We want a robot vacuum and mop with a laser scanner and a charging dock. We supply components and assemblies to appliance brands, who would sell this under their own names to people in flats with hard floors, short rugs and pets. Plan for 300,000 a year. It's a mid-priced product where cost matters a lot, but it mustn't feel flimsy. We have our own lines and toolroom, so I'd like units that separate lines can build and test before they meet.

It has to fit under furniture and between chair legs: at most 360 mm across the hard parts and 110 mm high, and able to turn round in any gap it has entered. Robot and dock together should stay under 3.5 kg. It should travel at 0.25 m/s or better and cross 18 mm door sills. Suction is 5,000 Pa, measured with the inlet shut. Rated power is 55 W from a 14.4 V battery, and it should last half an hour at full power. It needs room for 450 ml of dust and 220 ml of water, both emptied or filled from above without lifting the robot.

The dock must run from our stock 20 V, 0.6 A adapter, which has a 5.5 x 2.1 mm plug. The laser has to be class 1, and the whole thing has to pass the household appliance safety standard, IEC 60335. Owners should be able to change whatever wears or clogs with one screwdriver at most, and the battery must come out with ordinary tools too. How you make it and who supplies the bought parts is up to you.

# The design

**What the brief turns into**

Dry, the robot should weigh about 3.0 kg. With water and dust it is about 3.4 kg, or 33 N. The worst drive load is a sill: a wheel of 34 mm radius on an 18 mm edge has a lever of √(34² − 16²) = 30 mm. With half the weight on each wheel, that takes 16.5 × 0.030 = 0.50 N m.

**1. A round body that turns on its own axis**

The two drive wheels stand on the middle line, so the body turns inside its own circle. A square front cleans corners better, but its corners swing out. To turn within 360 mm it could be only 360/√2 = 255 mm wide. Round wins, and a side brush reaches the corners.

The body is 325 mm across, and nothing stiff sweeps more as it turns. The bumper's lower strip lies flush, and the side brush's arms end 30 mm from their axis. A strip 1 mm proud would sweep 327, and arms 2 mm longer 329, too much for the tightest gap. The lid lies at 80 mm and the scanner's turret ends at 97.

**2. Dust and water in one box between the wheels**

The box sits over and behind the roller, so dirt goes straight up into it with no duct to clog.

- Dust: 125 mm of width × about 4,000 mm² of section ahead of the filter gives 500 ml.
- Water: 59 × 4,530 mm² gives about 260 ml, after the step over the water connector.

The alternative is a water tank in the mop plate. Behind the box there are about 16,200 mm² of plan, so 220 ml would stand 13.6 mm deep, about 18 mm with walls. The plate has 7 mm, and the fan above it leaves only 5 mm under the deck. It doesn't fit.

The box is clear PC, so with the lid up the owner sees when to empty it. Two chassis hooks hold it on its foam gaskets.

**3. Wheels that drop after the floor**

Rigid wheels would hang in the air once the nose is on a sill. Each wheel therefore rides on an arm that drops 26 mm. The gear case is the arm, which saves a separate link.

- A 12 N spring pulls a horn 43 mm above the pivot, and the tyre is 59 mm behind it. That gives 12 × 43/59 = 8.7 N at the tyre. It falls to about 3 N at full drop (estimate).
- Three spur stages give 4 × 4.33 × 3.5 = 60.7:1. A 5,600 rpm motor then turns the 68 mm tyre at about 90 rpm, or 0.32 m/s.
- Running torque is 0.14 N m, so the two wheels push with 2 × 0.14/0.034 = 8.2 N. A wet cloth (4 N × 0.5) and a short rug (33 N × 0.1) take about 5.3 N.
- The peak of 0.6 N m covers the sill's 0.50. It loads the last gear's teeth with 0.6/0.0168 = 36 N, about 27 MPa at the root over 5.5 mm of face. Acetal yields at about 65 MPa, so it takes that on a sill. Running torque gives 27 × 0.14/0.6 = 6 MPa, against a fatigue limit of about 25.

The bumper's lower edge is at 21 mm. A 35° ramp with ten skids lifts the nose.

**4. Catching the tail**

The centre of mass lies only a few millimetres ahead of the axle (estimate). One caster carries the nose. It gathers hair, so a collar on the bottom cover holds it in; a clip on top of its stem could be reached only with the body open. Two small rollers, 50 mm behind the axle and 1 mm off the floor, catch the tail after about a degree of rocking.

**5. Roller, side brush and suction**

- The roller is 41.6 mm across and its axis is 19 mm up, so the floor bends the bristles by 1.8 mm. At 8.7:1 it turns at about 1,100 rpm, and its 0.059 N m gives 0.059/0.0208 = 2.8 N at the tips.
- The side brush turns at 8,000/40.4 = 200 rpm. It uses the wheels' two step gears, so three drives share those moulds.
- The fan's blades reach about 49 mm across. At 31,000 rpm its tips run at 80 m/s, and 1.2 × 80² = 7.7 kPa. A blower reaches about 0.65 of that with its inlet shut, which is 5 kPa.
- Foam gaskets seal the inlet, the box's outlet, the filter and the fan's eye.

**6. A scanner head with an open middle**

The beam leaves at 85.5 mm, 2.5 above the rim. A motor directly under the head would reach down to 51 mm, through the main board at 56.5. The motor therefore stands 46 mm to one side and drives the head by a round belt at 5.1:1, at 330 rpm and 3 mN m. That leaves the middle free for transformer coils and a light link, so there are no slip rings to wear.

**7. Feeling obstacles, finding the dock**

The bumper moves 4 mm on two springs. Its middle peg slides and turns in a slot, so a hit on one flank trips only that side's switch. Four sensors under the front rim look for stairs.

The charging bars are 104 mm wide, so contact doesn't depend on exact centring, and the dock's hollow foot follows the robot's rim.

**8. Power and cables**

Four 18650 cells in series hold 14.4 × 2.4 = 34.6 Wh. At 55 W that lasts 38 minutes. The fan takes 30 W and the roller about 10 W.

Looms run from the edges of the main board over the wheel wells to the tail. Leads for the scanner and keys are long enough to plug in with the top shell held above its seat.

**How it is made at 300,000 a year**

- **Shells, chassis, wells, ducts:** injection-moulded PC-ABS, mostly 1.6 to 3 mm thick. Walls have 1° of draft, ribs and deep pockets 0.6°, and edges where mould halves shut on each other 4°. Windows under most snap hooks save slides.
- **Gear cases:** glass-filled nylon, for stiffness between shafts.
- **Gears, caster, small rollers:** acetal, which runs well on steel pins.
- **Tyres:** TPE moulded over a ridge on the ABS wheel.
- **Wheel axles, roller shaft, caster stem:** cold-headed steel. On the axles and the roller shaft, a hexagon carries the torque at one end and a knurl at the other.
- **Gaskets:** die-cut self-adhesive foam.
- **Charging bars and dock contacts:** stamped phosphor bronze, nickel plated.
- **Bought:** motors, fan, pump, pack, optics, sensors, switches, bearing, bushes, pins, screws.

**Assembly**

1. Build and test the wheel modules, side drive, roller unit, scanner, box and dock on their own lines.
2. Fit the tail rollers, sensors, speaker and bump switches to the chassis.
3. Add the side drive, roller unit and wheel modules, then the wells and wheel springs.
4. Add duct, fan, pump, main board and bumper springs.
5. Fit the top shell with scanner and key board, then the turret guard and bumper.
6. From below: caster, battery, bottom cover, roller and guard, side brush, mop.
7. Box, key cap, lid, front panel.

**Service**

- Box and filter lift out from above. The roller comes out after two thumb latches.
- The mop plate snaps off, and its cloth peels off two tapes and slides out sideways.
- The side brush has one screw. Behind it, six more free the bottom cover, the battery and the caster.

**Check against the brief**

| Target | Verdict |
|---|---|
| 360 mm across, 110 high | Met: 325 and 97 |
| Turns where it has entered | Met by calculation: it is 325 wide, the strip is flush, and the side brush's arms sweep 2 × (132.3 + 30) = 325. Only the soft bristles reach further, and they bend |
| 3.5 kg with dock | 3.15 kg estimated; to be weighed |
| 0.25 m/s | Met by calculation: 0.32 |
| 18 mm sills | Missed on friction alone: the tyre needs wider grooves, whose bite is to be tested |
| 5,000 Pa | To be tested: the sum gives 5.0 kPa and nothing for leaks, so the fan may have to run faster |
| 14.4 V, 55 W, half an hour | Met by calculation: 38 min with a new pack |
| 450 ml dust, 220 ml water | Met: about 500 and 260, from above |
| 20 V adapter, 5.5 x 2.1 plug | Plug and voltage met: the socket is 5.5 x 2.1, and a full pack needs 4 × 4.2 = 16.8 V. The charge current has still to be set so that the whole draw stays within 0.6 A |
| Class 1 laser | Module bought as class 1; finished head to be tested |
| IEC 60335 | To be tested |
| One screwdriver, removable battery | Partly missed: battery, filter, roller, side brush, cloth and caster come out, but the wheels need the body opened. Each wheel module must unscrew from below together with its spring, through an opening that also clears its motor, and on a lead long enough to unplug. The tail rollers need pins that a screwdriver frees, not pressed ones, and the pump, now under the top shell, needs a hatch |
| Separately built units | Met: the six kinds in assembly step 1 are each built before they meet |
| Mid-priced | Not costed, which must be done before release; 87 screws are a lot of line time |
| Doesn't feel flimsy | To be tested |

**What I accept, and what stays open**

- The sill has torque in hand but not grip. Pure friction would need a coefficient of 30/16 = 1.9, so the tread blocks must bite the edge. The tyre needs wider grooves, to be tried on rounded sills too; they may run louder. Into the present ones, 3.6 mm wide and 2.2 deep, a square edge sinks only 3.6/(30/16 + 16/30) = 1.5 mm.
- The mop doesn't lift. On rugs the owner has to take it off. You have yet to say whether that will do; if not, the plate needs a lift.
- The roller's tunnel is fixed and doesn't follow uneven floors.
- No sensor looks for stairs behind the robot, so the controller lets it reverse only over floor that it has crossed nose first on the same run. It comes up to the dock that way too, before it turns and backs on. If it slips or its map is wrong, a fall could still hurt someone below: two more drop sensors must watch the floor at the tail, through notches in the mop plate and cloth. Their places among duct, pump and tapes, the route of their leads, and how the notches stay dry have to be worked out.
- There is no emergency button. A key, a dropped wheel, a floor edge or a missing box stops the drives.
- The closed gear cases have no shaft seals, so hair and fine dust need a life test.

**Blind at the tail, short of grip on sills**

The tail's sensors, the new tread and the way out for wheels, tail rollers and pump are not in the model that follows, and all three hold up its release.

design.py (build123d, millimetres) builds the pieces and their assembly, and ends with product, the parts list, where each made piece names the folder of its shop programs. Part 1 of 5:

FILE: design.py
"""Robot vacuum and mop with a laser scanner, at its charging dock.

The nose points to -y and the robot's left side to +x; the origin is on the floor, under the middle of the body.
"""
import math

from build123d import *


# Moulding
SHELL, WALL, THIN, RIB = 2.5, 2, 1.6, 1.2
DRAFT, FINE_DRAFT, SHUT_DRAFT = 1, 0.6, 4  # walls; ribs, bosses and deep pockets; edges along which the mould's halves shut on each other
CORNER, ROOT = 1, 0.6  # inside radii: between walls, and at the roots of ribs, bosses and thin walls
GATE_ROOM = 0.6  # kept free for what is left of a gate
BOSS, PILOT, CLEAR = 6, 2.3, 3.2  # for the 2.9 thread-forming screws
SMALL_BOSS, SMALL_PILOT, SMALL_CLEAR = 4.8, 1.7, 2.4  # for the 2.2 ones
HARD_PILOT = 1.9  # for those in filled nylon and in PC
BARB, RAMP = 0.6, 45  # how far a snap hook catches, and the slope of its back, which lets go at a firm pull
BUSH_GRIP = 0.06  # each bush is also shut in at both ends

# Body
R = 162.5
SKIRT_Z, RIM_Z, TOP_Z = 23, 83, 80  # lower edge of the rear wall, crest of the rim, face of lid and panel
COVER_R, COVER_Z = 153, TOP_Z - SHELL  # lid and front panel
DECK_Z = 74  # the top shell's deck under them
DECK_UNDER = DECK_Z - SHELL
LEDGE_R, LEDGE_Z = 155.4, 80.1  # the bumper's lip rides on this ledge
REAR_Y = 9  # where the rear wall begins
UNDER_Z, FLOOR_Z, CHASSIS_Z = 9, 12, 26  # underside, floor and rim of the chassis
TUB_Z, TUB_ARCS = 66, [(8, 44), (75, 96), (136, 172)]  # where the rim rises behind the rear wall
APRON_Z, APRON_ARCS = 41, [(-149, -107), (-73, -31), (-19, -4)]  # the top shell's wall behind the bumper
SHELL_POSTS = [(s * x, y) for x, y in ((46, -113), (128, 56), (94, 102)) for s in (1, -1)]
POST_Z = 58  # where the chassis posts meet the top shell's bosses
GRILLE_X, GRILLE_W, GRILLE_SLOT = 88, 42, 2.4  # in the rear wall
GRILLE_ZS = [36 + 5 * k for k in range(6)]
BAR_ZS, BAR_H, BAR_T, BAR_R, BAR_X = (39, 53), 6, 0.4, 161.8, 52  # charging bars in the rear wall
BAR_TAB_W, BAR_TAB_Y, BAR_STUB_Y = 2.8, 142.5, 147.5  # the left end is a 2.8 x 0.4 push-on tab (FASTON 110)
BAR_BARB, BAR_BARB_L, BAR_BARB_Y = 0.55, 1.5, 150.4  # they catch behind the wall
BAR_BEND, BAR_SHOULDER = 1, 0.4  # the ends' inside radius, and the degrees of the back that are as narrow as they
REAR_EYE_Y, REAR_EYE_Z, REAR_EYE = 154.5, 64.5, (16, 7, 7)  # the receiver that steers the tail on to the dock
NOSE_R, NOSE_WALL_R, RAMP_R, RAMP_ANGLE = 154.6, 145, 136, 35
SKID_R, SKID_ANGLES = 153, [s * a - 90 for a in (2.3, 9.5, 19, 27, 56) for s in (1, -1)]  # ribs that carry the ramp on, up to the bumper's lower edge
TAIL_ROLLER_X, TAIL_ROLLER_Y, TAIL_ROLLER_Z, TAIL_ROLLER_D, TAIL_ROLLER_W, TAIL_PIN = 110, 50, 6, 10, 6, 2  # they catch the tail after a degree of rocking
MAGNET_D, MAGNET_H = 6, 2

# Turret, lid and keys
TURRET_Y, TURRET_D, TURRET_Z, TURRET_RING = -67, 67, 97, 80
TURRET_SLOT_Z, TURRET_SLOT_H, TURRET_SLOTS, TURRET_POST = 86, 8.5, 3, 4
GUARD_EAR_R, GUARD_FLANGE = 44.5, 1.5
SEAM = 1.2  # between lid and front panel, in line with the turret
HINGE_X, HINGE_Y, HINGE_Z, HINGE_W, HINGE_PIN, HINGE_PIN_L = 89, -80, 75, 22, 3, 4
NECK_T, NECK_ROOM, HEEL_R, HEEL_W = 3.8, 19.6, 22.6, 10  # they bear the 12 N on the open lid that tips the robot over
LID_NOTCH = (18, 3)  # for a fingertip, at the tail
LID_OPEN = 94  # past upright, so that it stays
LID_MAGNET, LID_MAGNET_GAP = (0, 143), 0.8  # two magnets keep it shut with about 3 N
PANEL_HOOKS, PANEL_HOOK_Z = [(s * x, y, 90) for x, y in ((112, -84), (56, -132)) for s in (1, -1)], 68
PANEL_PEGS = [(s * 67, -112) for s in (1, -1)]
KEY_Y, KEY_L, KEY_W, KEY_PITCH = -126, 32, 16, 16
KEY_AXIS_Z, KEY_PIN, KEY_TRAVEL = 76.2, 2.4, 0.25
KEY_BOARD_Z, KEY_SWITCH_H, KEY_SCREW_X = 65.9, 7, 15

# Bumper
BUMPER_Y, BUMPER_Z, BUMPER_TRAVEL = 2, 21, 4  # its lower edge clears a step of 20
WINDOW_W, WINDOW_H, WINDOW_Z = 80, 22, 50
STRIP_Y, STRIP_Z, STRIP_R = -20, 29, R  # flush with the body, so that it turns in any gap it has entered
STRIP_SCREW_R, STRIP_SCREW_ANGLES = 158.3, (-160, -124, -103, -77, -56, -20)
GUIDE_X, GUIDE_Y, GUIDE_D, GUIDE_Z = 150.5, -14, 3.6, BUMPER_Z + 2.3  # the strip's end pegs, which rest against notches in the chassis ledge
BUMPER_PIVOT_Y, NOSE_TAB_X = -152.5, 16  # its middle peg slides and turns in a slot
BUMPER_SPRING_X, BUMPER_SPRING_Y, BUMPER_SPRING_Z, BUMPER_SPRING_L = 73, -140.5, 35, 18
BUMPER_SPRING_D, BUMPER_SPRING_WIRE = 7, 0.45
SWITCH_PRESSED = 5.35  # from a microswitch's holes to what presses it, at the stop; its lever lies flat at 5.3, and trips at about 6.8
BUMP_SWITCH_X, BUMP_SWITCH_Y, BUMP_SWITCH_Z = 52, -133, 32
STRIKER_X, STRIKER_W, STRIKER_Y = 59.2, 7.4, BUMP_SWITCH_Y - SWITCH_PRESSED - BUMPER_TRAVEL  # it presses the lever's tip, and stops on a post beside the switch
BUMPER_YAW = BUMPER_TRAVEL / (GUIDE_X + STRIKER_X + STRIKER_W / 2)  # radians: a hit on one flank swings that end in by 2.9 and back by 5.9, and trips only its switch
WALL_SENSOR_Y, WALL_SENSOR_Z = -26, 51  # on the right side

SCANNER_Z, SCANNER_PLATE = 63.5, 1.8
SCANNER_LUGS = [(0, 37.5), (41, 9), (0, -38), (-41, -11)]
SCANNER_MOTOR_AT, SCANNER_MOTOR_ANGLE = 46, 150
BELT_Z, BELT_CORD, ROTOR_PITCH_D, PULLEY_PITCH_D = 69, 1.5, 56, 11
SCANNER_BEARING_Z, BEARING_BORE, BEARING_D, BEARING_W, BEARING_EDGE = 67, 20, 32, 7, 0.3  # 6804
SEAT_PLAY, SEAT_DRAFT = 0.04, 0.06  # the bearing's bonded seats: the epoxy's gap at the shoulder, and how far it opens from there
ROTOR_D, ROTOR_Z, HOOD_Z = 58, 77, 93.5
EYE_Z, EYE_D, EYE_APART, EYE_ANGLE = 85.5, 9.5, 27, -32
ROTOR_RING_R, INDEX_TEETH, OPTICS_SCREWS, LINK_BOARD_SCREWS = 22, 15, [(11.5, 17.5), (11.5, -17.5)], [(17, 20), (-17, 20)]

# Motors as sold: can diameter and length, boss diameter and height, pitch and thread of the screws, shaft diameter and length
WHEEL_MOTOR = (32, 19.5, 6, 1.2, 17, 2, 2, 8)  # size 500
ROLLER_MOTOR = (27.7, 37.8, 10, 2, 16, 2.5, 2.3, 12)  # size 385
SIDE_MOTOR = (24.4, 18.4, 6, 1.2, 17, 2, 2, 8)  # size 310
SCANNER_MOTOR = (24.4, 12.3, 6, 1.2, 17, 2, 2, 7.5)  # size 300
SHAFT_FLAT = 0.4

# Gears: module, teeth of the pinion, teeth of the wheel
WHEEL_STAGES = [(0.5, 12, 48), (0.6, 12, 52), (0.8, 12, 42)]  # 60.7 : 1
SIDE_STAGES = [(0.5, 18, 48)] + WHEEL_STAGES[1:]  # 40.4 : 1, with the wheels' step gears
ROLLER_STAGES = [(0.6, 18, 60), (0.6, 13, 34)]  # 8.7 : 1
SHIFT, GEAR_PIN, GEAR_PLAY, PIN_SLOT = 0.3, 2, 0.2, 2.4
GEAR_COLLAR, GEAR_GATE_R = 5, 4.5
CASE_T, CASE_ROOM = 16, (2, 14)  # a gear case is measured from the motor's face
NEAR_LAYER, FAR_LAYER, FIRST_WHEEL, FINAL_HUB_Z = (2.9, 8.4), (9, 12.5), (3.8, 6.8), 9.8
ROLLER_STEP_WHEEL, ROLLER_DRIVE_WHEEL = (7.2, 10.2), (2.7, 6.7)

# Drive wheels
TYRE_D, TYRE_W, RIM_D, TREADS = 68, 17, 55, 20
AXLE_Z, ARM_X, ARM_RISE, WHEEL_GAP = TYRE_D / 2, 122, 13, 1
PIVOT_BELOW, PIVOT_PIN, WHEEL_DROP = 21, 3, 25.5  # the pivot lies under the motor; the drop in degrees gives 26 mm
ARM_EARS = [(-13, 18.5), (-17, -15), (42, -18.3)]
AXLE_D, AXLE_SEAT, AXLE_END, AXLE_HEX, AXLE_HEAD = 5, 4, 3, 8, 3.2
HORN_STOP_Y, HORN_TOP, HORN_EYE_Z = -43, 67.8, 65.2  # as the horn stands at full drop
WHEEL_SPRING_X, WHEEL_SPRING_Y, WHEEL_SPRING_D, WHEEL_SPRING_WIRE = 134.8, 12, 5.6, 0.7
TOWER_W, TOWER_Y0, TOWER_Y1, DECK_GROOVE = 8.4, 8.6, 21, 1.1  # a hollow tower carries the spring's peg, and the deck is grooved over the spring
WELL_X0, WELL_STEP_X, WELL_X1, WELL_Y0, WELL_Y1, WELL_HIGH, WELL_LOW = 102.6, 128.5, 140.7, -72, 37, 65, 62
TYRE_ROOM, LOOM_LANE_X = 1.6, 126.1  # outside the tyre's top, which leans outward under load; the looms pass between its hump and a rib
WELL_SCREWS = [(146.2, -38), (146.2, 15.4), (112, 42)]
DROP_SWITCH_X, DROP_SWITCH_Y, SWITCH_PEGS, SWITCH_PEG = 121.5, HORN_STOP_Y + SWITCH_PRESSED, 6.5, 1.9

# Caster
CASTER_Y, CASTER_WELL_D, CASTER_WELL_Z, CASTER_BOSS_Z = -123, 40.6, 29, 42
CASTER_D, CASTER_W, CASTER_TRAIL, CASTER_STEM, CASTER_HUB_Z = 19, 15, 6, 4, 21.5
CASTER_MOUTH_D = 34  # in the bottom cover, whose collar keeps the fork from dropping out

# Roller
ROLLER_Y, ROLLER_Z, ROLLER_D, CORE_D, CORE_X, TUNNEL_X, TUNNEL_R = -14, 19, 41.6, 22, 75.5, 78, 21.5  # the floor bends the bristles' last 1.8
BRISTLE_ROWS, BRISTLE_TWIST, BRISTLE_MIDDLE, BRISTLE_HALF = 4, 30, -4, 67.5
ROW_TUFTS, ROW_PITCH, ROW_HOLE, ROW_DEEP, ROW_ROOT = 27, 5, 2, 5.5, 2.8  # each tuft is stapled into a hole
DOG_HEX, DOG_PLAY, DOG_SOCKET, CAP_W, CAP_FLANGE, CAP_BOSS = 18.6, 0.4, 9, 14, (-2.1, -0.3), -5.5
ROLLER_SHAFT_D, ROLLER_SHAFT_SEAT, ROLLER_SHAFT_HEAD, ROLLER_BUSH_L = 6, 5, 2.6, 8
ROLLER_CASE_X, ROLLER_CASE_T, ROLLER_RISE = 80, 12.8, 40
ROLLER_EARS, ROLLER_FIXINGS = [(-13, -8.5), (35, 17.2), (35, -17.2)], [(24.2, 10.8), (21.4, -15.6)]
HOUSING_SCREWS = [(25, -43), (-40, -43), (-86, 6)]
INLET_SLOPE, INLET_SEAT, INLET_W, INLET_Y0, INLET_Y1 = 33, 23.1, 52, -7, 7
GUARD_Z, GUARD_HOOK_Z, GUARD_Y0, GUARD_Y1, GUARD_RAMP, GUARD_MOUTH = 4.2, 15.5, -47, 19, 27, 33.6
GUARD_HOOKS = [(s * 55, 12.2, 90) for s in (1, -1)]  # its rear edge swings out of these
END_WALL_X, END_WALL_PLAY, END_WALL_NOTCH, END_WALL_LEAN = 78.3, 0.3, 7.1, 5  # it shuts the tunnel at the drive, round the gear case's boss; its front edge leans, so that it swings out
THUMB_X, THUMB_Y, THUMB_W, THUMB_Z, THUMB_TOP, THUMB_BARB = 66, -46, 10, 16, 23, 0.7  # two latches at its front edge, which catch at THUMB_Z
RECESS_W, RECESS_L = 18, 13  # for a fingertip, ahead of each

SIDE_AT, SIDE_Z, SIDE_TURNS = (-91, -96), 40.5, (20, 75, 112)  # the turns: from each gear to the one that drives it
SIDE_SCREWS = [(-77, -114.5), (-91.5, -69.5), (-52.3, -52)]
BRUSH_R, BRUSH_ANGLE, BRUSH_HUB_D, BRUSH_ARM_R, TUFT_D, TUFT_Z, TUFT_SLOPE = 80, -76, 22, 30, 2.4, 12.5, 15  # unbent, a tuft would end 10 under the floor
SIDE_SHAFT, SIDE_SQUARE, SIDE_SQUARE_Z = 8, 5.4, (10.5, 17.5)  # the brush seats on the shaft's shoulder, which leaves the gate on the square's end free

# Dust and water box and its bay
BOX_X, BOX_FRONT, BOX_STEP_Y, BOX_REAR, BOX_Z0, BOX_Z1, BOX_WALL = 96, -22, 16, 78, 12.2, 73.6, 2.4
BOX_CORNER, BAY_PLAY, BAY_FRONT_Z = 1.1, 0.7, 54
TANK_X, FILL_AT, FILL_D = 33, (64, 30), 14  # the wall between dust and water; the filler
VALVE_X, VALVE_Y, VALVE_Z, VALVE_D = 66, 69, 27, 7
VENT_AT, FLAP_HINGE_Y, FLAP_OPEN = (80, 0), -9, 60
LATCH_Y, LATCH_Z, LATCH_W, LATCH_BARB = 25, 32, 8.6, 0.9  # two hooks of the chassis hold the box on its gaskets, and let go at about 17 N
CATCH_X, CATCH_Z, CATCH_W, CATCH_PAD = -45, 60, 14, 0.8  # two square hooks hold its cover; a fingernail lifts them off their pads
SEAL_GAP, SEAL_SQUEEZE, SEAL_STRETCH, SEAL_H, SEAL_TAB = 1.6, 0.2, 0.3, 2, (12, 0.9)  # the band lies between the cover and eight tabs on its lip
FILTER_W, FILTER_T, FILTER_Y, FILTER_RIM, FILTER_PAD = 70, 7, 66.8, 4, 3  # the guides press the pad on the filter's rim against the box's rear wall
BOX_MAGNET, BOX_SENSOR, HALL_SENSOR = (86, 71.5), (86, 82), (8, 5, 3)  # the robot doesn't start without its box
DUCT_X, DUCT_Y, DUCT_W, DUCT_Z, OUTLET_W, OUTLET_H, OUTLET_Z = -44, 79.5, 54, 37, 44, 14, 25
DUCT_SCREWS = [(-17.5, 99), (-66.5, 124)]

# Fan, pump, battery, sensors and boards
FAN_Y, FAN_Z, FAN_D, FAN_H, FAN_EYE, FAN_ANGLE, FAN_LUG_R, FAN_LUG_Z = 113, 39, 62, 22, 28, 143, 39, 46
FAN_LUG_ANGLES, NOZZLE_W, NOZZLE_L = (-10, 62, 215), 20, 36
PUMP_AT, PUMP_Z, PUMP_SCREWS = (38, 122), 27, [(-4, 15), (-4, -15)]
SPEAKER_ANGLE, SPEAKER_R, SPEAKER_Z, SPEAKER_D = 58, 151, 42, 28
PACK_L, PACK_W, PACK_X, PACK_Y = 70, 37.5, -6, -80  # four 18650 cells, two by two
POCKET_X, POCKET_W, POCKET_Z = 42, 39, 50.6
BELLY_R, BELLY_Y, BELLY_Z = 129, -52, UNDER_Z + WALL  # the bottom cover, flush in the nose's underside
BELLY_SCREWS = [(s * x, y) for x, y in ((104, -60), (50, -80), (35, -112)) for s in (1, -1)]
DROP_SENSOR_R, DROP_SENSOR_ANGLES, DROP_SENSOR_Z, DROP_SENSOR = 136, (-143, -105, -75, -37), 13, (7, 13, 10)
WALL_SENSOR_X, WALL_SENSOR = -147, (6, 8, 16)
BOARD_T, BOARD_Z = 1.6, 56.5
BOARD_RIGHT, BOARD_LEFT, BOARD_REAR, BOARD_WING, BOARD_NOSE, BOARD_TONGUE = -56, 76, -61, -106, -141, 39
BOARD_SCREWS = [(36, -65.5), (-36, -65.5), (27, -118), (-27, -118), (58, -83)]
SOCKETS = {  # the mouths of the main board's sockets, and the angle that each faces
    "scanner motor": (-24.5, BOARD_REAR, 90), "scanner": (26, BOARD_REAR, 90), "roller": (46.3, BOARD_REAR, 90), "charge": (54, BOARD_REAR, 90),
    "tail": (62.7, BOARD_REAR, 90), "left drop": (71.4, BOARD_REAR, 90), "left wheel": (BOARD_LEFT, -96, 0),
    "side brush": (BOARD_RIGHT, -64.8, 180), "right wheel": (BOARD_RIGHT, -74.9, 180), "fan": (BOARD_RIGHT, -88.2, 180), "right drop": (BOARD_RIGHT, -100.4, 180),
    "left bump": (BOARD_TONGUE, -123, 0), "right bump": (-BOARD_TONGUE, -123, 180), "left cliff": (BOARD_TONGUE, -133, 0), "right cliff": (-BOARD_TONGUE, -133, 180),
    "keys": (14, -112, 90), "rear": (60.5, BOARD_WING, -90)}
PACK_SOCKET, RECEIVER_Y = (36.5, -90), -137  # both under the board
XH, PH, SH = 2.5, 2, 1  # the pitches of these JST plugs
KEY_BOARD_W, KEY_BOARD_L = 40, 28

# Dock
DOCK_L, DOCK_W, DOCK_H, DOCK_AT, DOCK_ANGLE = 136, 54, 98, 192, -14.5
DOCK_WALL, DOCK_BASE_Z, DOCK_SHELL_Z = 2.8, 1, 4
DOCK_WINDOW_Z0, DOCK_WINDOW_Z1, DOCK_WINDOW_CORNER, DOCK_WINDOW_Y = 25, 93, 7.5, 13  # it wraps round both ends, to this far ahead of the middle
DOCK_FOOT_Z, DOCK_FOOT_R, DOCK_TOE_R = 22, 164.5, 9  # the foot spreads below this height, round the robot's rim, into two toes
DOCK_TOE_Z = DOCK_SHELL_Z + 0.8  # they end in an upright land, and not in a feather edge
DOCK_POSTS, DOCK_POST_Z, DOCK_FEET = [(s * 20, 10) for s in (1, -1)], 75, [(s * x, y) for x, y in ((57, -24), (36, 17)) for s in (1, -1)]
DOCK_BOARD_Y, DOCK_BOARD_W, DOCK_BOARD_H, DOCK_BOARD_Z, DOCK_BOARD_SCREWS = -18.5, 76, 50, 55, [(x, y) for x in (33, -33) for y in (20, -20)]
JACK_X, JACK_Z, JACK_D = 66.4, 13, 10  # the supply socket is sunk in the dock's left end
DOCK_SLOT_W, DOCK_SLOT_H, DOCK_PAD_X, DOCK_SOCKET = 24, 7, 63.8, (22, -12)  # a flat for the socket's nut, and the plug on the board's back
BEAM_X, BEAM_Y, BAFFLE, BAFFLE_SLIT, BAFFLE_PEG_X = 20, 20, (58, 7.2, 5.2), 1, 9.5  # the three infrared emitters on the board, and the baffle over them
LEAF_T, LEAF_W, LEAF_X, LEAF_FOOT, LEAF_RISE, LEAF_FALL, LEAF_TAIL = 0.3, 6, -27, 7, 28, 45, 5  # the dock's contacts

MOP_Y, MOP_R, MOP_Z, MOP_RIM_Z = 74, 161.5, 2, 21
MOP_NOSE_Y, MOP_NOSE_X, MOP_RAMP = 60, 136, 30  # a ramp leads from the chassis down to the cloth
CLOTH_T, CLOTH_Y, CLOTH_HEM = 3, 80, 4  # the floor squeezes the cloth from 3 to 2, with about 4 N; its hem is turned up along the ramp
BEAD_Y, BEAD_Z, BEAD_D, BEAD_L, BEAD_BRIDGES = 77.8, 5.85, 2.8, 270, [34 * k for k in range(-3, 4)]  # the hem's bead slides into a channel from the side
MOP_HOOKS, MOP_PEGS, MOP_PEG, MOP_MAGNET = [(108, 89, 0), (-108, 89, 180), (8, 134, 90)], [(s * 88, 113) for s in (1, -1)], 4, (45, 100)
GUTTER_Y, GUTTER_L, GUTTER_W, DRIP_XS = 88, 200, 6, [s * (16 + 26 * k) for k in range(4) for s in (1, -1)]
WATER_OUTLETS, OUTLET_BARB_Z = [(s * 10, GUTTER_Y) for s in (1, -1)], 16.5
HOOK_TAPES, TAPE = [(s * 52, 122) for s in (1, -1)], (50, 25, 1.7)


# Features that the pieces share
def polar(r, angle, about=(0, 0)):
    return about[0] + r * math.cos(math.radians(angle)), about[1] + r * math.sin(math.radians(angle))


def lean(height, draft=DRAFT):
    """How far a drafted wall leans over its height."""
    return height * math.tan(math.radians(draft))


def rect(x0, x1, y0, y1, r=0):
    with BuildSketch() as sketch:
        with Locations(((x0 + x1) / 2, (y0 + y1) / 2)):
            RectangleRounded(abs(x1 - x0), abs(y1 - y0), r) if r else Rectangle(abs(x1 - x0), abs(y1 - y0))
    return sketch.sketch


def patch(at, w, h, r=0):
    return rect(at[0] - w / 2, at[0] + w / 2, at[1] - h / 2, at[1] + h / 2, r)


def oval(at, w, h):
    with BuildSketch() as sketch:
        with Locations(at):
            SlotOverall(max(w, h), min(w, h), rotation=90 * (h > w))
    return sketch.sketch


def outline(*points):
    """A closed outline. A point (x, y, "arc") is the middle of an arc between its neighbours, and (x, y, r) is a corner with a radius."""
    rounds = [point for point in points if point[2:] not in ((), ("arc",))]
    points = [point[:2] if point in rounds else point for point in points]
    with BuildSketch() as sketch:
        with BuildLine():
            for before, here, after in zip(points[-1:] + points, points, points[1:] + points[:1]):
                if len(here) == 3:
                    ThreePointArc(before, here[:2], after)
                elif len(after) == 2:
                    Line(here, after)
        make_face()
        for x, y, r in (corner for corner in rounds if corner[2]):
            fillet(sketch.vertices().sort_by_distance((x, y, 0))[0], r)
    return sketch.sketch


def wrap(*circles):
    """The outline drawn taut round circles (x, y, r), given anticlockwise."""
    turns = [math.degrees(math.atan2(b[1] - a[1], b[0] - a[0]) - math.acos((a[2] - b[2]) / math.dist(a[:2], b[:2]))) for a, b in zip(circles, circles[1:] + circles[:1])]
    points = []
    for (x, y, r), start, end in zip(circles, turns[-1:] + turns, turns):
        points += [polar(r, start, (x, y)), (*polar(r, start + (end - start) % 360 / 2, (x, y)), "arc"), polar(r, end, (x, y))]
    return outline(*points)


def prism(shapes, z0, z1, mode=Mode.ADD, draft=DRAFT, on=Plane.XY):
    """Extrudes outlines from z0 to z1, up or down; they narrow toward z1 by the draft."""
    faces = [face for shape in (shapes if isinstance(shapes, list) else [shapes]) for face in shape.faces()]
    way = (0, 0, abs(z1 - z0))
    solids = [Solid.extrude_taper(face, way, draft) if draft else Solid.extrude(face, way) for face in faces]
    solids = [on.offset(z0) * (solid if z1 > z0 else solid.mirror(Plane.XY)) for solid in solids]
    return place(solids, mode)


def pins(places, d, z0, z1, mode=Mode.ADD, draft=FINE_DRAFT, on=Plane.XY):
    """Round bosses or holes, d across at z0, that narrow toward z1."""
    high, up = abs(z1 - z0), Plane(origin=(0, 0, z0), x_dir=(1, 0, 0), z_dir=(0, 0, z1 - z0))
    pin = Solid.make_cone(d / 2, d / 2 - lean(high, draft), high, up) if draft else Solid.make_cylinder(d / 2, high, up)
    return place([on * (Pos(*at) * pin) for at in places], mode)


def holes(places, d, z0, z1, on=Plane.XY):
    return pins(places, d, z0, z1, Mode.SUBTRACT, 0, on)


def turned(*points, at=(0, 0), mode=Mode.ADD, on=Plane.XY):
    """Revolves an outline of (radius, z) about an upright axis."""
    return place([on * (Pos(*at) * Solid.revolve(Plane.XZ * outline(*points).face(), 360, Axis.Z))], mode)


def place(solids, mode):
    if mode != Mode.PRIVATE:
        add(solids, mode=mode)
    return solids


def edges_at(shape, z):
    """The edges that lie level at a height."""
    return [edge for edge in shape.edges() if all(abs((edge @ t).Z - z) < 0.001 for t in (0, 0.4, 1))]


def is_sharp(solid, edge):
    """Whether two faces meet along the edge at an angle."""
    normals = [face.normal_at(edge @ 0.5) for face in solid.faces() if edge in face.edges()]
    return normals[0].get_angle(normals[-1]) > 10


def blunted(solid, rim, r):
    """A body or a room with all its corners rounded, but for those of its rim, which lies at a height."""
    kept = edges_at(solid, rim)
    return solid.fillet(r, [edge for edge in solid.edges() if edge not in kept and is_sharp(solid, edge)])


def rooted(solids, z, r=ROOT, mode=Mode.ADD):
    """Walls, ribs or bosses that stand on the face at z, or hang from it, with their roots rounded. A thin sole, buried in that face, carries the radius."""
    box = Compound(solids).bounding_box()
    way = math.copysign(1, box.center().Z - z)
    sole = prism(patch(tuple(box.center())[:2], box.size.X + 2 * r + 0.4, box.size.Y + 2 * r + 0.4), z - way * 0.02, z - way * 0.4, Mode.PRIVATE, 0)[0]
    rim = sole.edges()
    whole = sole.fuse(*solids)
    return place([whole.fillet(r, [edge for edge in edges_at(whole, z - way * 0.02) if edge not in rim])], mode)


def pocket(solids, z, r=CORNER):
    """Cuts pockets whose floor at z is rounded into their walls."""
    add([solid.fillet(r, edges_at(solid, z)) for solid in solids], mode=Mode.SUBTRACT)


def screw_bosses(places, z0, z1, small=False, floor=0.6):
    """Bosses from a wall at z0 to their face at z1, with the pilot hole and its lead-in."""
    d, pilot = (SMALL_BOSS, SMALL_PILOT) if small else (BOSS, PILOT)
    way = math.copysign(1, z1 - z0)
    pins(places, d + 2 * lean(abs(z1 - z0), FINE_DRAFT), z0 - way * 0.2, z1)
    deep = abs(z1 - z0) + floor
    pins(places, pilot, z1, z1 - way * deep, Mode.SUBTRACT, 0.55 * (deep > 8))
    pins(places, pilot + 0.8, z1, z1 - way * 0.45, Mode.SUBTRACT, 45)


def screw_posts(places, z0, z1, floors=()):
    """Hollow posts on a floor whose underside is z0: a screw goes up each one, into a boss that stands on z1. floors: the heights that they are rounded into."""
    bore = 6.2 + 2 * lean(z1 - z0, FINE_DRAFT)
    posts = pins(places, bore + 2 * THIN, z0 + 1, z1, Mode.PRIVATE)
    add([rooted([post], z, mode=Mode.PRIVATE)[0] for post, z in zip(posts, floors)] or posts)
    pins(places, bore, z0, z1 - WALL, Mode.SUBTRACT)
    holes(places, CLEAR, z1 - WALL, z1)


def tall_bosses(places, z1, small=False):
    """Bosses high above the chassis floor, cored out from below."""
    d, pilot, deep = (SMALL_BOSS, SMALL_PILOT, 6.5) if small else (BOSS, PILOT, 9.5)
    foot = d + 1 + 2 * lean(z1 - UNDER_Z, FINE_DRAFT)
    pins(places, foot, UNDER_Z + 1, z1)
    pins(places, foot - 2.8, UNDER_Z - 1, z1 - deep - 1.2, Mode.SUBTRACT)
    holes(places, pilot, z1, z1 - deep)
    pins(places, pilot + 0.8, z1, z1 - 0.45, Mode.SUBTRACT, 45)


def hook_windows(places, z0, z_catch, z_far, wide=8):
    """Openings under the barbs, through which the mould forms them."""
    back = lean(abs(z_catch - z0), FINE_DRAFT)
    prism([Location((x, y), angle) * rect(-back, 2.4, -wide / 2 - 0.6, wide / 2 + 0.6) for x, y, angle in places], z_far, z0 + math.copysign(0.21, z_catch - z0), Mode.SUBTRACT, 0)


def hook_slots(places, wide=8):
    return [Location((x, y), angle) * rect(-2.6, 0.2, -wide / 2 - 0.4, wide / 2 + 0.4) for x, y, angle in places]


def snap_hooks(places, z0, z_catch, wide=8, thick=RIB, barb=BARB, ramp=RAMP, taper=FINE_DRAFT):
    """Hooks (x, y, angle) from a wall at z0; the barb faces along the angle, and its back catches an edge at z_catch. Their flanks lean by taper."""
    way, back = math.copysign(1, z_catch - z0), lean(abs(z_catch - z0), FINE_DRAFT)
    crest = z_catch + way * lean(barb, ramp)
    tip = crest + way * 2.4
    side = outline((-thick - 2 * back, z0), (-back, z0), (0, z_catch - way * lean(0.2, ramp)), (barb + 0.2, crest), (barb + 0.2, crest + way * 0.4), (-0.3, tip), (-thick, tip))
    hook = prism(side, -wide, wide, Mode.PRIVATE, 0, Plane.XZ)[0] & prism(rect(-9, 9, -wide / 2, wide / 2), z0, tip + way, Mode.PRIVATE, taper)[0]
    return place([Location((x, y, 0), angle) * hook for x, y, angle in places], Mode.ADD)


FRONT = Plane.XZ  # sketches of (x, z), extruded toward the nose
BACK = Plane(origin=(0, 0, 0), x_dir=(-1, 0, 0), z_dir=(0, 1, 0))  # of (-x, z), toward the tail
SIDE = Plane.YZ  # of (y, z), toward the left side


def between(a, b, z0, z1, on):
    """All that lies between two faces which lean in toward z1, so that the mould's halves can shut along them."""
    less = lean(abs(z1 - z0), SHUT_DRAFT)
    return prism(outline((a, z0), (b, z0), (b - less, z1), (a + less, z1)), -R, R, Mode.PRIVATE, 0, on)[0]


def wall_r(z):
    """The radius of the body's drafted side at a height."""
    return R - lean(z - SKIRT_Z)


def rim_crest():
    """The outside of the wall's top, up to where the rim slopes in toward the lid."""
    top = wall_r(RIM_Z - THIN)
    return [(top, RIM_Z - THIN), (*polar(THIN, 45, (top - THIN, RIM_Z - THIN)), "arc"), (top - THIN, RIM_Z), (top - THIN - 0.6, RIM_Z)]


def sectors(arcs, z0, z1, draft=FINE_DRAFT):
    """Wedges about the body's axis, which narrow toward z1."""
    return prism([outline(polar(R / 2, a), polar(2 * R, a), polar(2 * R, b), polar(R / 2, b)) for a, b in arcs], z0, z1, Mode.PRIVATE, draft)


def both(x, y):
    return [(x, y), (-x, y)]


def magnet_cup(at, z0, z1, deep=MAGNET_H):
    """A boss from a wall at z0 to its face at z1, with the pocket that a magnet is glued into."""
    way = math.copysign(1, z1 - z0)
    pins([at], MAGNET_D + 2.8, z0 - way * 0.2, z1)
    holes([at], MAGNET_D + 0.1, z1, z1 - way * deep)


# Top shell, lid, front panel, turret and keys
GUARD_EARS = [polar(GUARD_EAR_R, angle, (0, TURRET_Y)) for angle in (-135, -45, 60, 120)]
DECK_MAGNET_Z = COVER_Z - MAGNET_H - LID_MAGNET_GAP


def rear_wall_openings():
    """The two grilles, the rear receiver's window, and the seats and tab slots of the charging bars."""
    slots = [oval((x, z), GRILLE_W, GRILLE_SLOT) for x in (GRILLE_X, -GRILLE_X) for z in GRILLE_ZS] + [oval((0, REAR_EYE_Z), REAR_EYE[0] - 1, REAR_EYE[2] - 1.5)]
    slots += [patch((x, z), BAR_T + 0.2, BAR_TAB_W + 0.1) for x in (BAR_X - BAR_T / 2, BAR_T / 2 - BAR_X) for z in BAR_ZS]
    seats = prism([patch((0, z), 2 * BAR_X + 0.4, BAR_H + 0.3) for z in BAR_ZS], 140, R + 12, Mode.PRIVATE, 0, BACK)
    body = pins([(0, 0)], 2 * BAR_R, 0, RIM_Z, Mode.PRIVATE, 0)[0]
    inside = pins([(0, 0)], 2 * (R - 6), 0, RIM_Z, Mode.PRIVATE, 0)[0]
    return [slot - inside for slot in prism(slots, 100, R + 12, Mode.PRIVATE, 0, BACK)] + [seat - body for seat in seats]


def make_top_shell():
    bay = (-BOX_X - BAY_PLAY, BOX_X + BAY_PLAY, BOX_FRONT - BAY_PLAY, BOX_REAR + BAY_PLAY)
    bay_z = SKIRT_Z + 0.5
    with BuildPart() as shell:
        # rear wall and rim
        turned((R, SKIRT_Z), *rim_crest(), (COVER_R + 0.8, LEDGE_Z), (COVER_R + 1.5, LEDGE_Z - 1), (COVER_R + 1.5, DECK_UNDER), (LEDGE_R + 0.2, DECK_UNDER),
               (LEDGE_R + 0.35, TOP_Z - 1.2, CORNER), (wall_r(TOP_Z) - SHELL, TOP_Z + 0.6, CORNER), (R - SHELL, SKIRT_Z))
        # the wall's thickened ends, and the tongues on them that close the gaps behind the bumper's ends and leave it room to swing
        low = CHASSIS_Z + 1
        ahead = lean(DECK_UNDER - CHASSIS_Z, SHUT_DRAFT)
        across = lambda y0, y1: prism(outline((y0, CHASSIS_Z), (y1, CHASSIS_Z), (y1 + 0.6, RIM_Z), (y0 - ahead + 0.2, RIM_Z), (y0 - ahead, DECK_UNDER)), -R, R, Mode.PRIVATE, 0, SIDE)[0]
        end = turned((R - 7.3, low), (R - 1.5, low), (R - 2.5, TOP_Z + 1), (LEDGE_R, TOP_Z - 0.7), (R - 8, DECK_UNDER), mode=Mode.PRIVATE)[0]
        add(end & across(0, REAR_Y + 2.2))
        front = [(REAR_Y + lean(z - SKIRT_Z, FINE_DRAFT), z) for z in (RIM_Z + 1, low)]
        prism(outline(*front, (front[1][0] - lean(low - SKIRT_Z, SHUT_DRAFT), SKIRT_Z), (R + 5, SKIRT_Z), (R + 5, RIM_Z + 1)), -R - 5, R + 5, Mode.INTERSECT, 0, SIDE)
        tongue = turned((R - 7.3, low), (R - 5.4, low), (R - 6.1, DECK_Z), (R - 8, DECK_Z), (R - 8, DECK_UNDER), mode=Mode.PRIVATE)[0]
        add(tongue & across(BUMPER_Y - 6, REAR_Y + 1))
        # deck and ledge
        turned((0, DECK_UNDER), (LEDGE_R, DECK_UNDER), (LEDGE_R - 0.1, LEDGE_Z), (COVER_R + 0.8, LEDGE_Z), (COVER_R + 0.7, DECK_Z, 0.5), (0, DECK_Z))
        apron = turned((LEDGE_R, DECK_UNDER), (LEDGE_R - 1, DECK_Z), (LEDGE_R - 5, DECK_UNDER + 0.1), (LEDGE_R - SHELL - 0.3, DECK_UNDER, CORNER), (LEDGE_R - SHELL + 0.1, APRON_Z), (LEDGE_R + 0.35, APRON_Z), mode=Mode.PRIVATE)[0]
        add([apron & wedge for wedge in sectors(APRON_ARCS, DECK_UNDER + 0.2, APRON_Z, SHUT_DRAFT)])
        prism(rect(-3, 3, BUMPER_TRAVEL + WALL - wall_r(DECK_UNDER), 1 - LEDGE_R), DECK_UNDER, LEDGE_Z - 0.4)  # the bumper's upper stop
        # bay for the box, with its ribs, and notches for the roller unit, the duct, the latches and the cover's catches
        ribs = [rect(x - 0.8, x + 0.8, bay[3] + 1, y) for x, y in ((0, 146), (22, 144), (44, 140), (66, 122))]
        ribs += [rect(s * (bay[1] + 1), s * x, y - 0.8, y + 0.8) for x, y in ((138, 46), (126, 70)) for s in (1, -1)]
        add([rooted([rib], DECK_UNDER, mode=Mode.PRIVATE)[0] for rib in prism(ribs, DECK_UNDER + 0.2, 49, Mode.PRIVATE, FINE_DRAFT)])
        rooted(prism(rect(bay[0] - SHELL, bay[1] + SHELL, bay[2] - SHELL, bay[3] + SHELL, 4.8 + SHELL), DECK_UNDER + 0.5, bay_z, Mode.PRIVATE, FINE_DRAFT), DECK_UNDER, CORNER)
        prism(rect(*bay, 4.8), DECK_Z, SKIRT_Z, Mode.SUBTRACT, FINE_DRAFT)
        notches = [(rect(-BOX_X - 9, BOX_X + 9, BOX_FRONT - 9, BOX_FRONT + 15.5), BAY_FRONT_Z), (patch((DUCT_X, BOX_REAR), DUCT_W + 12, 12), DUCT_Z + 2.5)]
        notches += [(patch(at, 10, LATCH_W + 4), LATCH_Z + 5) for at in both(BOX_X + 2, LATCH_Y)] + [(patch((CATCH_X, y), CATCH_W + 15, 16), DECK_Z) for y in (BOX_FRONT, BOX_REAR)]
        add([prism(shape, SKIRT_Z, z, Mode.PRIVATE, SHUT_DRAFT)[0] for shape, z in notches], mode=Mode.SUBTRACT)
        prism(patch((0, TAIL_R), 16, 2 * GATE_ROOM + 0.4), SKIRT_Z, CHASSIS_Z + 0.5, Mode.SUBTRACT)  # room for the chassis's gate
        # bosses and seats
        screw_bosses(SHELL_POSTS, DECK_UNDER, POST_Z)
        screw_bosses([(x, TURRET_Y + y) for x, y in SCANNER_LUGS], DECK_UNDER, SCANNER_Z + SCANNER_PLATE, small=True)
        screw_bosses(both(KEY_SCREW_X, KEY_Y), DECK_UNDER, KEY_BOARD_Z + BOARD_T, small=True, floor=1.6)
        pins(GUARD_EARS, SMALL_BOSS, DECK_UNDER + 0.2, DECK_UNDER - 4)
        holes(GUARD_EARS, SMALL_PILOT, DECK_UNDER - 4, DECK_Z)
        for x, y, z, half, pin, long in [(HINGE_X, HINGE_Y, HINGE_Z, HINGE_W / 2, HINGE_PIN, HINGE_PIN_L), (-HINGE_X, HINGE_Y, HINGE_Z, HINGE_W / 2, HINGE_PIN, HINGE_PIN_L),
                                         (0, KEY_Y, KEY_AXIS_Z, KEY_W / 2, KEY_PIN, 3)]:
            prism([patch((x + s * (half + 0.3 + long / 2), y), long, pin + 3.4) for s in (1, -1)], DECK_Z - 0.2, z + 1)
            r = pin / 2 + 0.1
            prism(outline((y - r, z), (y, z - r, "arc"), (y + r, z), (y + r + 0.3, z + 1.2), (y - r - 0.3, z + 1.2)), x - half - long - 1, x + half + long + 1, Mode.SUBTRACT, 0, SIDE)
        prism([Location((x, y), angle) * rect(-4.2, 2, -6, 6) for x, y, angle in PANEL_HOOKS], DECK_UNDER + 0.2, PANEL_HOOK_Z + 0.05)
        # openings in the deck
        prism(Pos(0, TURRET_Y) * wrap((0, 0, ROTOR_D / 2 + 2), (*SCANNER_MOTOR_XY, 9)), DECK_Z, DECK_UNDER - 1, Mode.SUBTRACT)  # the scanner's belt lifts out through it
        pins([(0, KEY_Y + s * KEY_PITCH / 2) for s in (1, -1)], 6, DECK_Z, DECK_UNDER - 1, Mode.SUBTRACT)
        prism(patch((0, KEY_Y), 9, 4.5, 1), DECK_Z, DECK_UNDER - 1, Mode.SUBTRACT)  # for the keys' light
        prism([rect(x - HINGE_W / 2 - 0.25, x + HINGE_W / 2 + 0.25, HINGE_Y - 9, HINGE_Y + NECK_ROOM) for x in (HINGE_X, -HINGE_X)], DECK_Z + 0.01, DECK_UNDER - 1, Mode.SUBTRACT, 0)
        prism(hook_slots(PANEL_HOOKS), DECK_Z, PANEL_HOOK_Z - 1, Mode.SUBTRACT, FINE_DRAFT)
        holes(PANEL_PEGS, 3.1, DECK_UNDER, DECK_Z)
        pocket(prism([rect(x - 3.5, x + 3.5, -64, WHEEL_SPRING_Y + 3, 2) for x in (WHEEL_SPRING_X, -WHEEL_SPRING_X)], DECK_UNDER, DECK_UNDER + DECK_GROOVE, Mode.PRIVATE), DECK_UNDER + DECK_GROOVE, ROOT)
        magnet_cup(LID_MAGNET, DECK_Z, DECK_MAGNET_Z)
        add(rear_wall_openings(), mode=Mode.SUBTRACT)
    return shell.part


def cover_disc():
    """The round plate that lid and front panel are cut from, with its edge turned down to the deck."""
    ring = TURRET_RING / 2 + 0.5
    turned((0, TOP_Z), (COVER_R - 0.5, TOP_Z), (COVER_R, TOP_Z - 0.5), (COVER_R + 0.1, DECK_Z), (COVER_R - RIB + 0.1, DECK_Z), (COVER_R - RIB - 0.1, COVER_Z), (0, COVER_Z))
    pins([(0, TURRET_Y)], 2 * ring, TOP_Z, COVER_Z - 1, Mode.SUBTRACT)


def on_open_lid(behind, z):
    """A point of the lid as it stands open, by its distance behind the hinge and its height, as (y, z) of the shut lid."""
    return polar(math.hypot(behind, z - HINGE_Z), math.degrees(math.atan2(z - HINGE_Z, behind)) - LID_OPEN, (HINGE_Y, HINGE_Z))


def make_lid():
    edge, low = TURRET_Y + SEAM / 2, HINGE_Z - 13.2
    with BuildPart() as lid:
        cover_disc()
        prism(rect(-R, R, edge - lean(TOP_Z - DECK_Z), R), DECK_Z, TOP_Z + 1, Mode.INTERSECT)
        prism(patch((0, COVER_R), LID_NOTCH[0], 2 * LID_NOTCH[1], 2), TOP_Z, DECK_Z - 1, Mode.SUBTRACT)
        # ribs
        prism([rect(-118, 118, 88, 88 + THIN), rect(-80, 80, 120, 120 + THIN)] + [rect(x, x + THIN, -40, y) for x, y in ((-106 - THIN, 102), (106, 102), (-128 - THIN, 72), (128, 72))], COVER_Z + 0.2, DECK_Z + 0.8)
        magnet_cup(LID_MAGNET, COVER_Z, COVER_Z - MAGNET_H)
        # swan necks that reach under the front panel, their pivots, and heels that stop against the deck's underside
        neck = outline((edge - 0.06, COVER_Z + 0.3), (edge - 0.15, low + 7.2), (edge - 6.6, low), (HINGE_Y + 1.65, low), (HINGE_Y + 1.52, HINGE_Z), (HINGE_Y - 1.52, HINGE_Z),
                       (HINGE_Y + 1.65 - NECK_T, low - NECK_T), (edge - 5, low - NECK_T), (edge + NECK_T - 0.2, low + 5.7), (edge + NECK_T, COVER_Z + 0.3))
        heel = outline((HINGE_Y - 1, low + 0.6), on_open_lid(NECK_ROOM - 3.5, DECK_UNDER - 3), on_open_lid(HEEL_R, DECK_UNDER - 3), on_open_lid(HEEL_R, DECK_UNDER),
                       on_open_lid(NECK_ROOM - 1, DECK_UNDER), (HINGE_Y - 1, low - NECK_T + 0.4))
        for x in (HINGE_X, -HINGE_X):
            for side, wide, z in ((neck, HINGE_W, HINGE_Z + 1), (heel, HEEL_W, low - NECK_T)):
                half = wide / 2 + lean(TOP_Z - z, SHUT_DRAFT)
                add(prism(side, x - HINGE_W, x + HINGE_W, Mode.PRIVATE, 0, SIDE)[0] & between(x - half, x + half, TOP_Z, HINGE_Z - HEEL_R - 2, FRONT))
            pins([(HINGE_Y, HINGE_Z)], HINGE_PIN - 0.1, x - HINGE_W / 2 - HINGE_PIN_L, x + HINGE_W / 2 + HINGE_PIN_L, draft=0, on=SIDE)
    return lid.part


def make_front_panel():
    with BuildPart() as panel:
        cover_disc()
        prism(rect(-R, R, -R, TURRET_Y - SEAM / 2 + lean(TOP_Z - DECK_Z)), DECK_Z, TOP_Z + 1, Mode.INTERSECT)
        prism(oval((0, KEY_Y), KEY_W + 0.5, KEY_L + 0.6), TOP_Z, COVER_Z - 1, Mode.SUBTRACT, FINE_DRAFT)
        # pads that shut the lid's pivots in, snap hooks and pegs
        prism([patch((x + s * (HINGE_W / 2 + 2.5), HINGE_Y), 3, 3) for x in (HINGE_X, -HINGE_X) for s in (1, -1)], COVER_Z + 0.2, HINGE_Z + HINGE_PIN / 2 + 0.1)
        snap_hooks(PANEL_HOOKS, COVER_Z + 0.2, PANEL_HOOK_Z)
        pins(PANEL_PEGS, 3, COVER_Z, DECK_UNDER)
    return panel.part


def turret_slot(angle):
    """One of the three slots that the laser looks through."""
    r, half = TURRET_SLOT_H / 2, 180 / TURRET_SLOTS - math.degrees((TURRET_POST + TURRET_SLOT_H) / TURRET_D)
    inner, outer = TURRET_D / 2 - WALL - 1.5, TURRET_D / 2 + 1
    with BuildPart() as slot:
        with BuildSketch(Plane.XZ.rotated((0, 0, -half))):
            add(rect(inner, outer, TURRET_SLOT_Z - r, TURRET_SLOT_Z + r))
        revolve(axis=Axis.Z, revolution_arc=2 * half)
        for side in (half, -half):
            pins([(0, TURRET_SLOT_Z)], 2 * r - 0.04, inner + 0.2, outer - 0.5, draft=0, on=SIDE.rotated((0, 0, side)))
    return Rot(0, 0, angle) * slot.part


TURRET_SLOT_ANGLES = [-90 + (k + 0.5) * 360 / TURRET_SLOTS for k in range(TURRET_SLOTS)]


def make_turret_guard():
    r, ring = TURRET_D / 2, TURRET_RING / 2 - 0.3
    ears = [(x, y - TURRET_Y) for x, y in GUARD_EARS]
    with BuildPart() as guard:
        # a flap over the scanner's belt, with a pip that shuts the pulley in
        prism(wrap((0, 0, r), (*SCANNER_MOTOR_XY, 11)), DECK_Z, DECK_Z + GUARD_FLANGE)
        holes([(0, 0)], 2 * ring - 1.6, DECK_Z, DECK_Z + GUARD_FLANGE)
        pins([SCANNER_MOTOR_XY], 2.8, DECK_Z, SCANNER_Z + SCANNER_MOTOR[7] + 0.4)
        turned((0, TURRET_Z), (r - 1.2, TURRET_Z), (*polar(1.2, 45, (r - 1.2, TURRET_Z - 1.2)), "arc"), (r, TURRET_Z - 1.2), (r + 0.25, TOP_Z + 1, ROOT), (ring - 0.4, TOP_Z), (ring, TOP_Z - 0.4),
               (ring + 0.1, DECK_Z), (ring - 1.7, DECK_Z), (ring - 1.8, TOP_Z - 1.8, CORNER), (r - WALL + 0.25, TOP_Z - 0.8), (r - WALL, TURRET_Z - WALL, 0.4), (0, TURRET_Z - WALL))
        prism([wrap((x, y, 3.4), (x * 0.95, y * 0.95, 3.8)) for x, y in ears], DECK_Z, DECK_Z + GUARD_FLANGE)
        holes(ears, SMALL_CLEAR, DECK_Z, DECK_Z + GUARD_FLANGE)
        add([turret_slot(angle) for angle in TURRET_SLOT_ANGLES], mode=Mode.SUBTRACT)
    return guard.part


def make_key_cap():
    """A rocker over the two switches: home behind, power in front."""
    tip = KEY_BOARD_Z + BOARD_T + KEY_SWITCH_H
    with BuildPart() as cap:
        prism(oval((0, 0), KEY_W + 0.1, KEY_L + 0.1), KEY_AXIS_Z, TOP_Z + 0.1)
        chamfer(cap.edges().group_by(Axis.Z)[-1], 0.3)
        prism(oval((0, 0), KEY_W - 2.6, KEY_L - 2.6), KEY_AXIS_Z, TOP_Z - 1.5, Mode.SUBTRACT)
        pins([(0, s * KEY_PITCH / 2) for s in (1, -1)], 2.4, TOP_Z - 1.3, tip)
        for s in (1, -1):
            pins([(0, KEY_AXIS_Z)], KEY_PIN - 0.1, s * (KEY_W / 2 - 1), s * (KEY_W / 2 + 3), draft=0, on=SIDE)
    return cap.part


# Bumper
STRIP_SCREWS = [polar(STRIP_SCREW_R, angle) for angle in STRIP_SCREW_ANGLES]
STRIP_BOSS_H = 8


def swung(x, y, side):
    """Where a point of the bumper lies after a hit on the left (1) or the right (-1) flank: the far end peg stays at its stop."""
    return x - side * BUMPER_YAW * (y - BUMPER_PIVOT_Y), y + BUMPER_YAW * (GUIDE_X + side * x)

def bumper_openings():
    """The front window, and the wall sensor's opening on the right."""
    return (prism(oval((0, WINDOW_Z), WINDOW_W, WINDOW_H), R - 14, R + 12, Mode.PRIVATE, 0, FRONT)
            + prism(oval((WALL_SENSOR_Y, WALL_SENSOR_Z), 12, 22), -R + 8, -R - 12, Mode.PRIVATE, 0, SIDE))


def bumper_end(z):
    """How far back its two drafted ends reach at a height."""
    return BUMPER_Y + 0.6 - lean(z - BUMPER_Z, FINE_DRAFT)


def make_bumper():
    lip = LEDGE_Z + 0.2
    with BuildPart() as bumper:
        turned((wall_r(BUMPER_Z), BUMPER_Z), *rim_crest(), (COVER_R + 1.2, lip + 1), (COVER_R + 1.15, lip), (wall_r(lip) - WALL, lip), (wall_r(BUMPER_Z) - WALL, BUMPER_Z))
        prism(rect(-R - 5, R + 5, -R - 5, bumper_end(BUMPER_Z)), BUMPER_Z, RIM_Z + 1, Mode.INTERSECT, FINE_DRAFT)
        prism(rect(-R - 5, R + 5, -R - 5, STRIP_Y + 0.6), BUMPER_Z, STRIP_Z, Mode.SUBTRACT, SHUT_DRAFT)
        # bosses for the strip, spring pegs and switch strikers
        wall = pins([(0, 0)], 2 * wall_r(BUMPER_SPRING_Z) - WALL, STRIP_Z, WINDOW_Z, Mode.PRIVATE, 0)[0]
        roof = STRIP_Z + STRIP_BOSS_H
        pins(STRIP_SCREWS, SMALL_BOSS - 0.1, roof - 1, STRIP_Z)
        add([solid & wall for solid in prism([oval((x, y - 8), SMALL_BOSS, SMALL_BOSS + 16) for x, y in STRIP_SCREWS], roof, roof - 1.4, Mode.PRIVATE, 0)])
        holes(STRIP_SCREWS, SMALL_PILOT, STRIP_Z, roof - 2)
        seats = pins(both(BUMPER_SPRING_X, BUMPER_SPRING_Z), BUMPER_SPRING_D + 0.6, R - 12, -BUMPER_SPRING_Y, Mode.PRIVATE, DRAFT, FRONT)
        strikers = prism([patch(at, STRIKER_W + 0.4, 3.4) for at in both(STRIKER_X, BUMP_SWITCH_Z + 3)], R - 8, -STRIKER_Y, Mode.PRIVATE, DRAFT, FRONT)
        add([solid & wall for solid in seats + strikers])
        for x in (BUMPER_SPRING_X, -BUMPER_SPRING_X):
            prism([patch((x, BUMPER_SPRING_Z), 5.6, RIB + 0.3), patch((x, BUMPER_SPRING_Z), RIB + 0.3, 5.6)], -BUMPER_SPRING_Y + 0.2, -BUMPER_SPRING_Y - 8, draft=DRAFT, on=FRONT)
        add(bumper_openings(), mode=Mode.SUBTRACT)
    return bumper.part


def make_bumper_strip():
    flange = GUIDE_Z - 0.3
    with BuildPart() as strip:
        turned((STRIP_R - 0.6, BUMPER_Z), (STRIP_R - 0.2, BUMPER_Z + 0.4), (STRIP_R, STRIP_Z), (STRIP_R - 2.4, STRIP_Z), (STRIP_R - 2.7, flange + 0.6), (STRIP_R - 3.3, flange), (R - 5 + lean(flange - BUMPER_Z), flange), (R - 5, BUMPER_Z))
        prism(rect(-R - 5, R + 5, -R - 5, STRIP_Y - 0.1), STRIP_Z, BUMPER_Z - 1, Mode.INTERSECT)
        # tabs that reach under the chassis ledge, the three pegs and the screw wells
        prism([rect(s * (GUIDE_X - 2.3), s * (R - 4.5), STRIP_Y - 12, GUIDE_Y + 3, 1) for s in (1, -1)], BUMPER_Z, flange)
        prism([patch((x, -R + 7.5), 12, 8, 1) for x in (NOSE_TAB_X, -NOSE_TAB_X)] + [rect(-3.5, 3.5, 4 - R, BUMPER_PIVOT_Y + 2.5, 1)], BUMPER_Z, flange)
        pins(both(GUIDE_X, GUIDE_Y) + [(0, BUMPER_PIVOT_Y)], GUIDE_D, flange - 0.2, CHASSIS_Z + 0.5)
        pins(STRIP_SCREWS, 7, BUMPER_Z, STRIP_Z)
        pins(STRIP_SCREWS, 4.8, BUMPER_Z, STRIP_Z - 1.5, Mode.SUBTRACT)
        holes(STRIP_SCREWS, SMALL_CLEAR, BUMPER_Z, STRIP_Z)
    return strip.part


def make_bumper_window():
    z0, z1 = WINDOW_Z - WINDOW_H, WINDOW_Z + WINDOW_H
    band = lambda inner, outer: turned((wall_r(z0) - inner, z0), (wall_r(z0) - outer, z0), (wall_r(z1) - outer, z1), (wall_r(z1) - inner, z1), mode=Mode.PRIVATE)[0]
    with BuildPart() as window:
        add(band(WALL + 0.2, 0) & prism(oval((0, WINDOW_Z), WINDOW_W - 0.2, WINDOW_H - 0.2), R - 20, R + 1, Mode.PRIVATE, 0, FRONT)[0])
        add(band(WALL + 1.1, WALL) & prism(oval((0, WINDOW_Z), WINDOW_W + 4, WINDOW_H + 2.4), R - 20, R + 1, Mode.PRIVATE, 0, FRONT)[0])  # weld flange
    return window.part


# Mop
def on_hem(along, above):
    """A point (y, z) of the cloth's turned-up hem: how far ahead of its bend, and how far above its upper face."""
    return polar(along, 180 - MOP_RAMP, polar(CLOTH_T - above, -90 - MOP_RAMP, (CLOTH_Y, MOP_Z + CLOTH_T)))


def athwart(section, x0, x1, mode):
    return prism(outline(*section), x0, x1, mode, 0, SIDE)
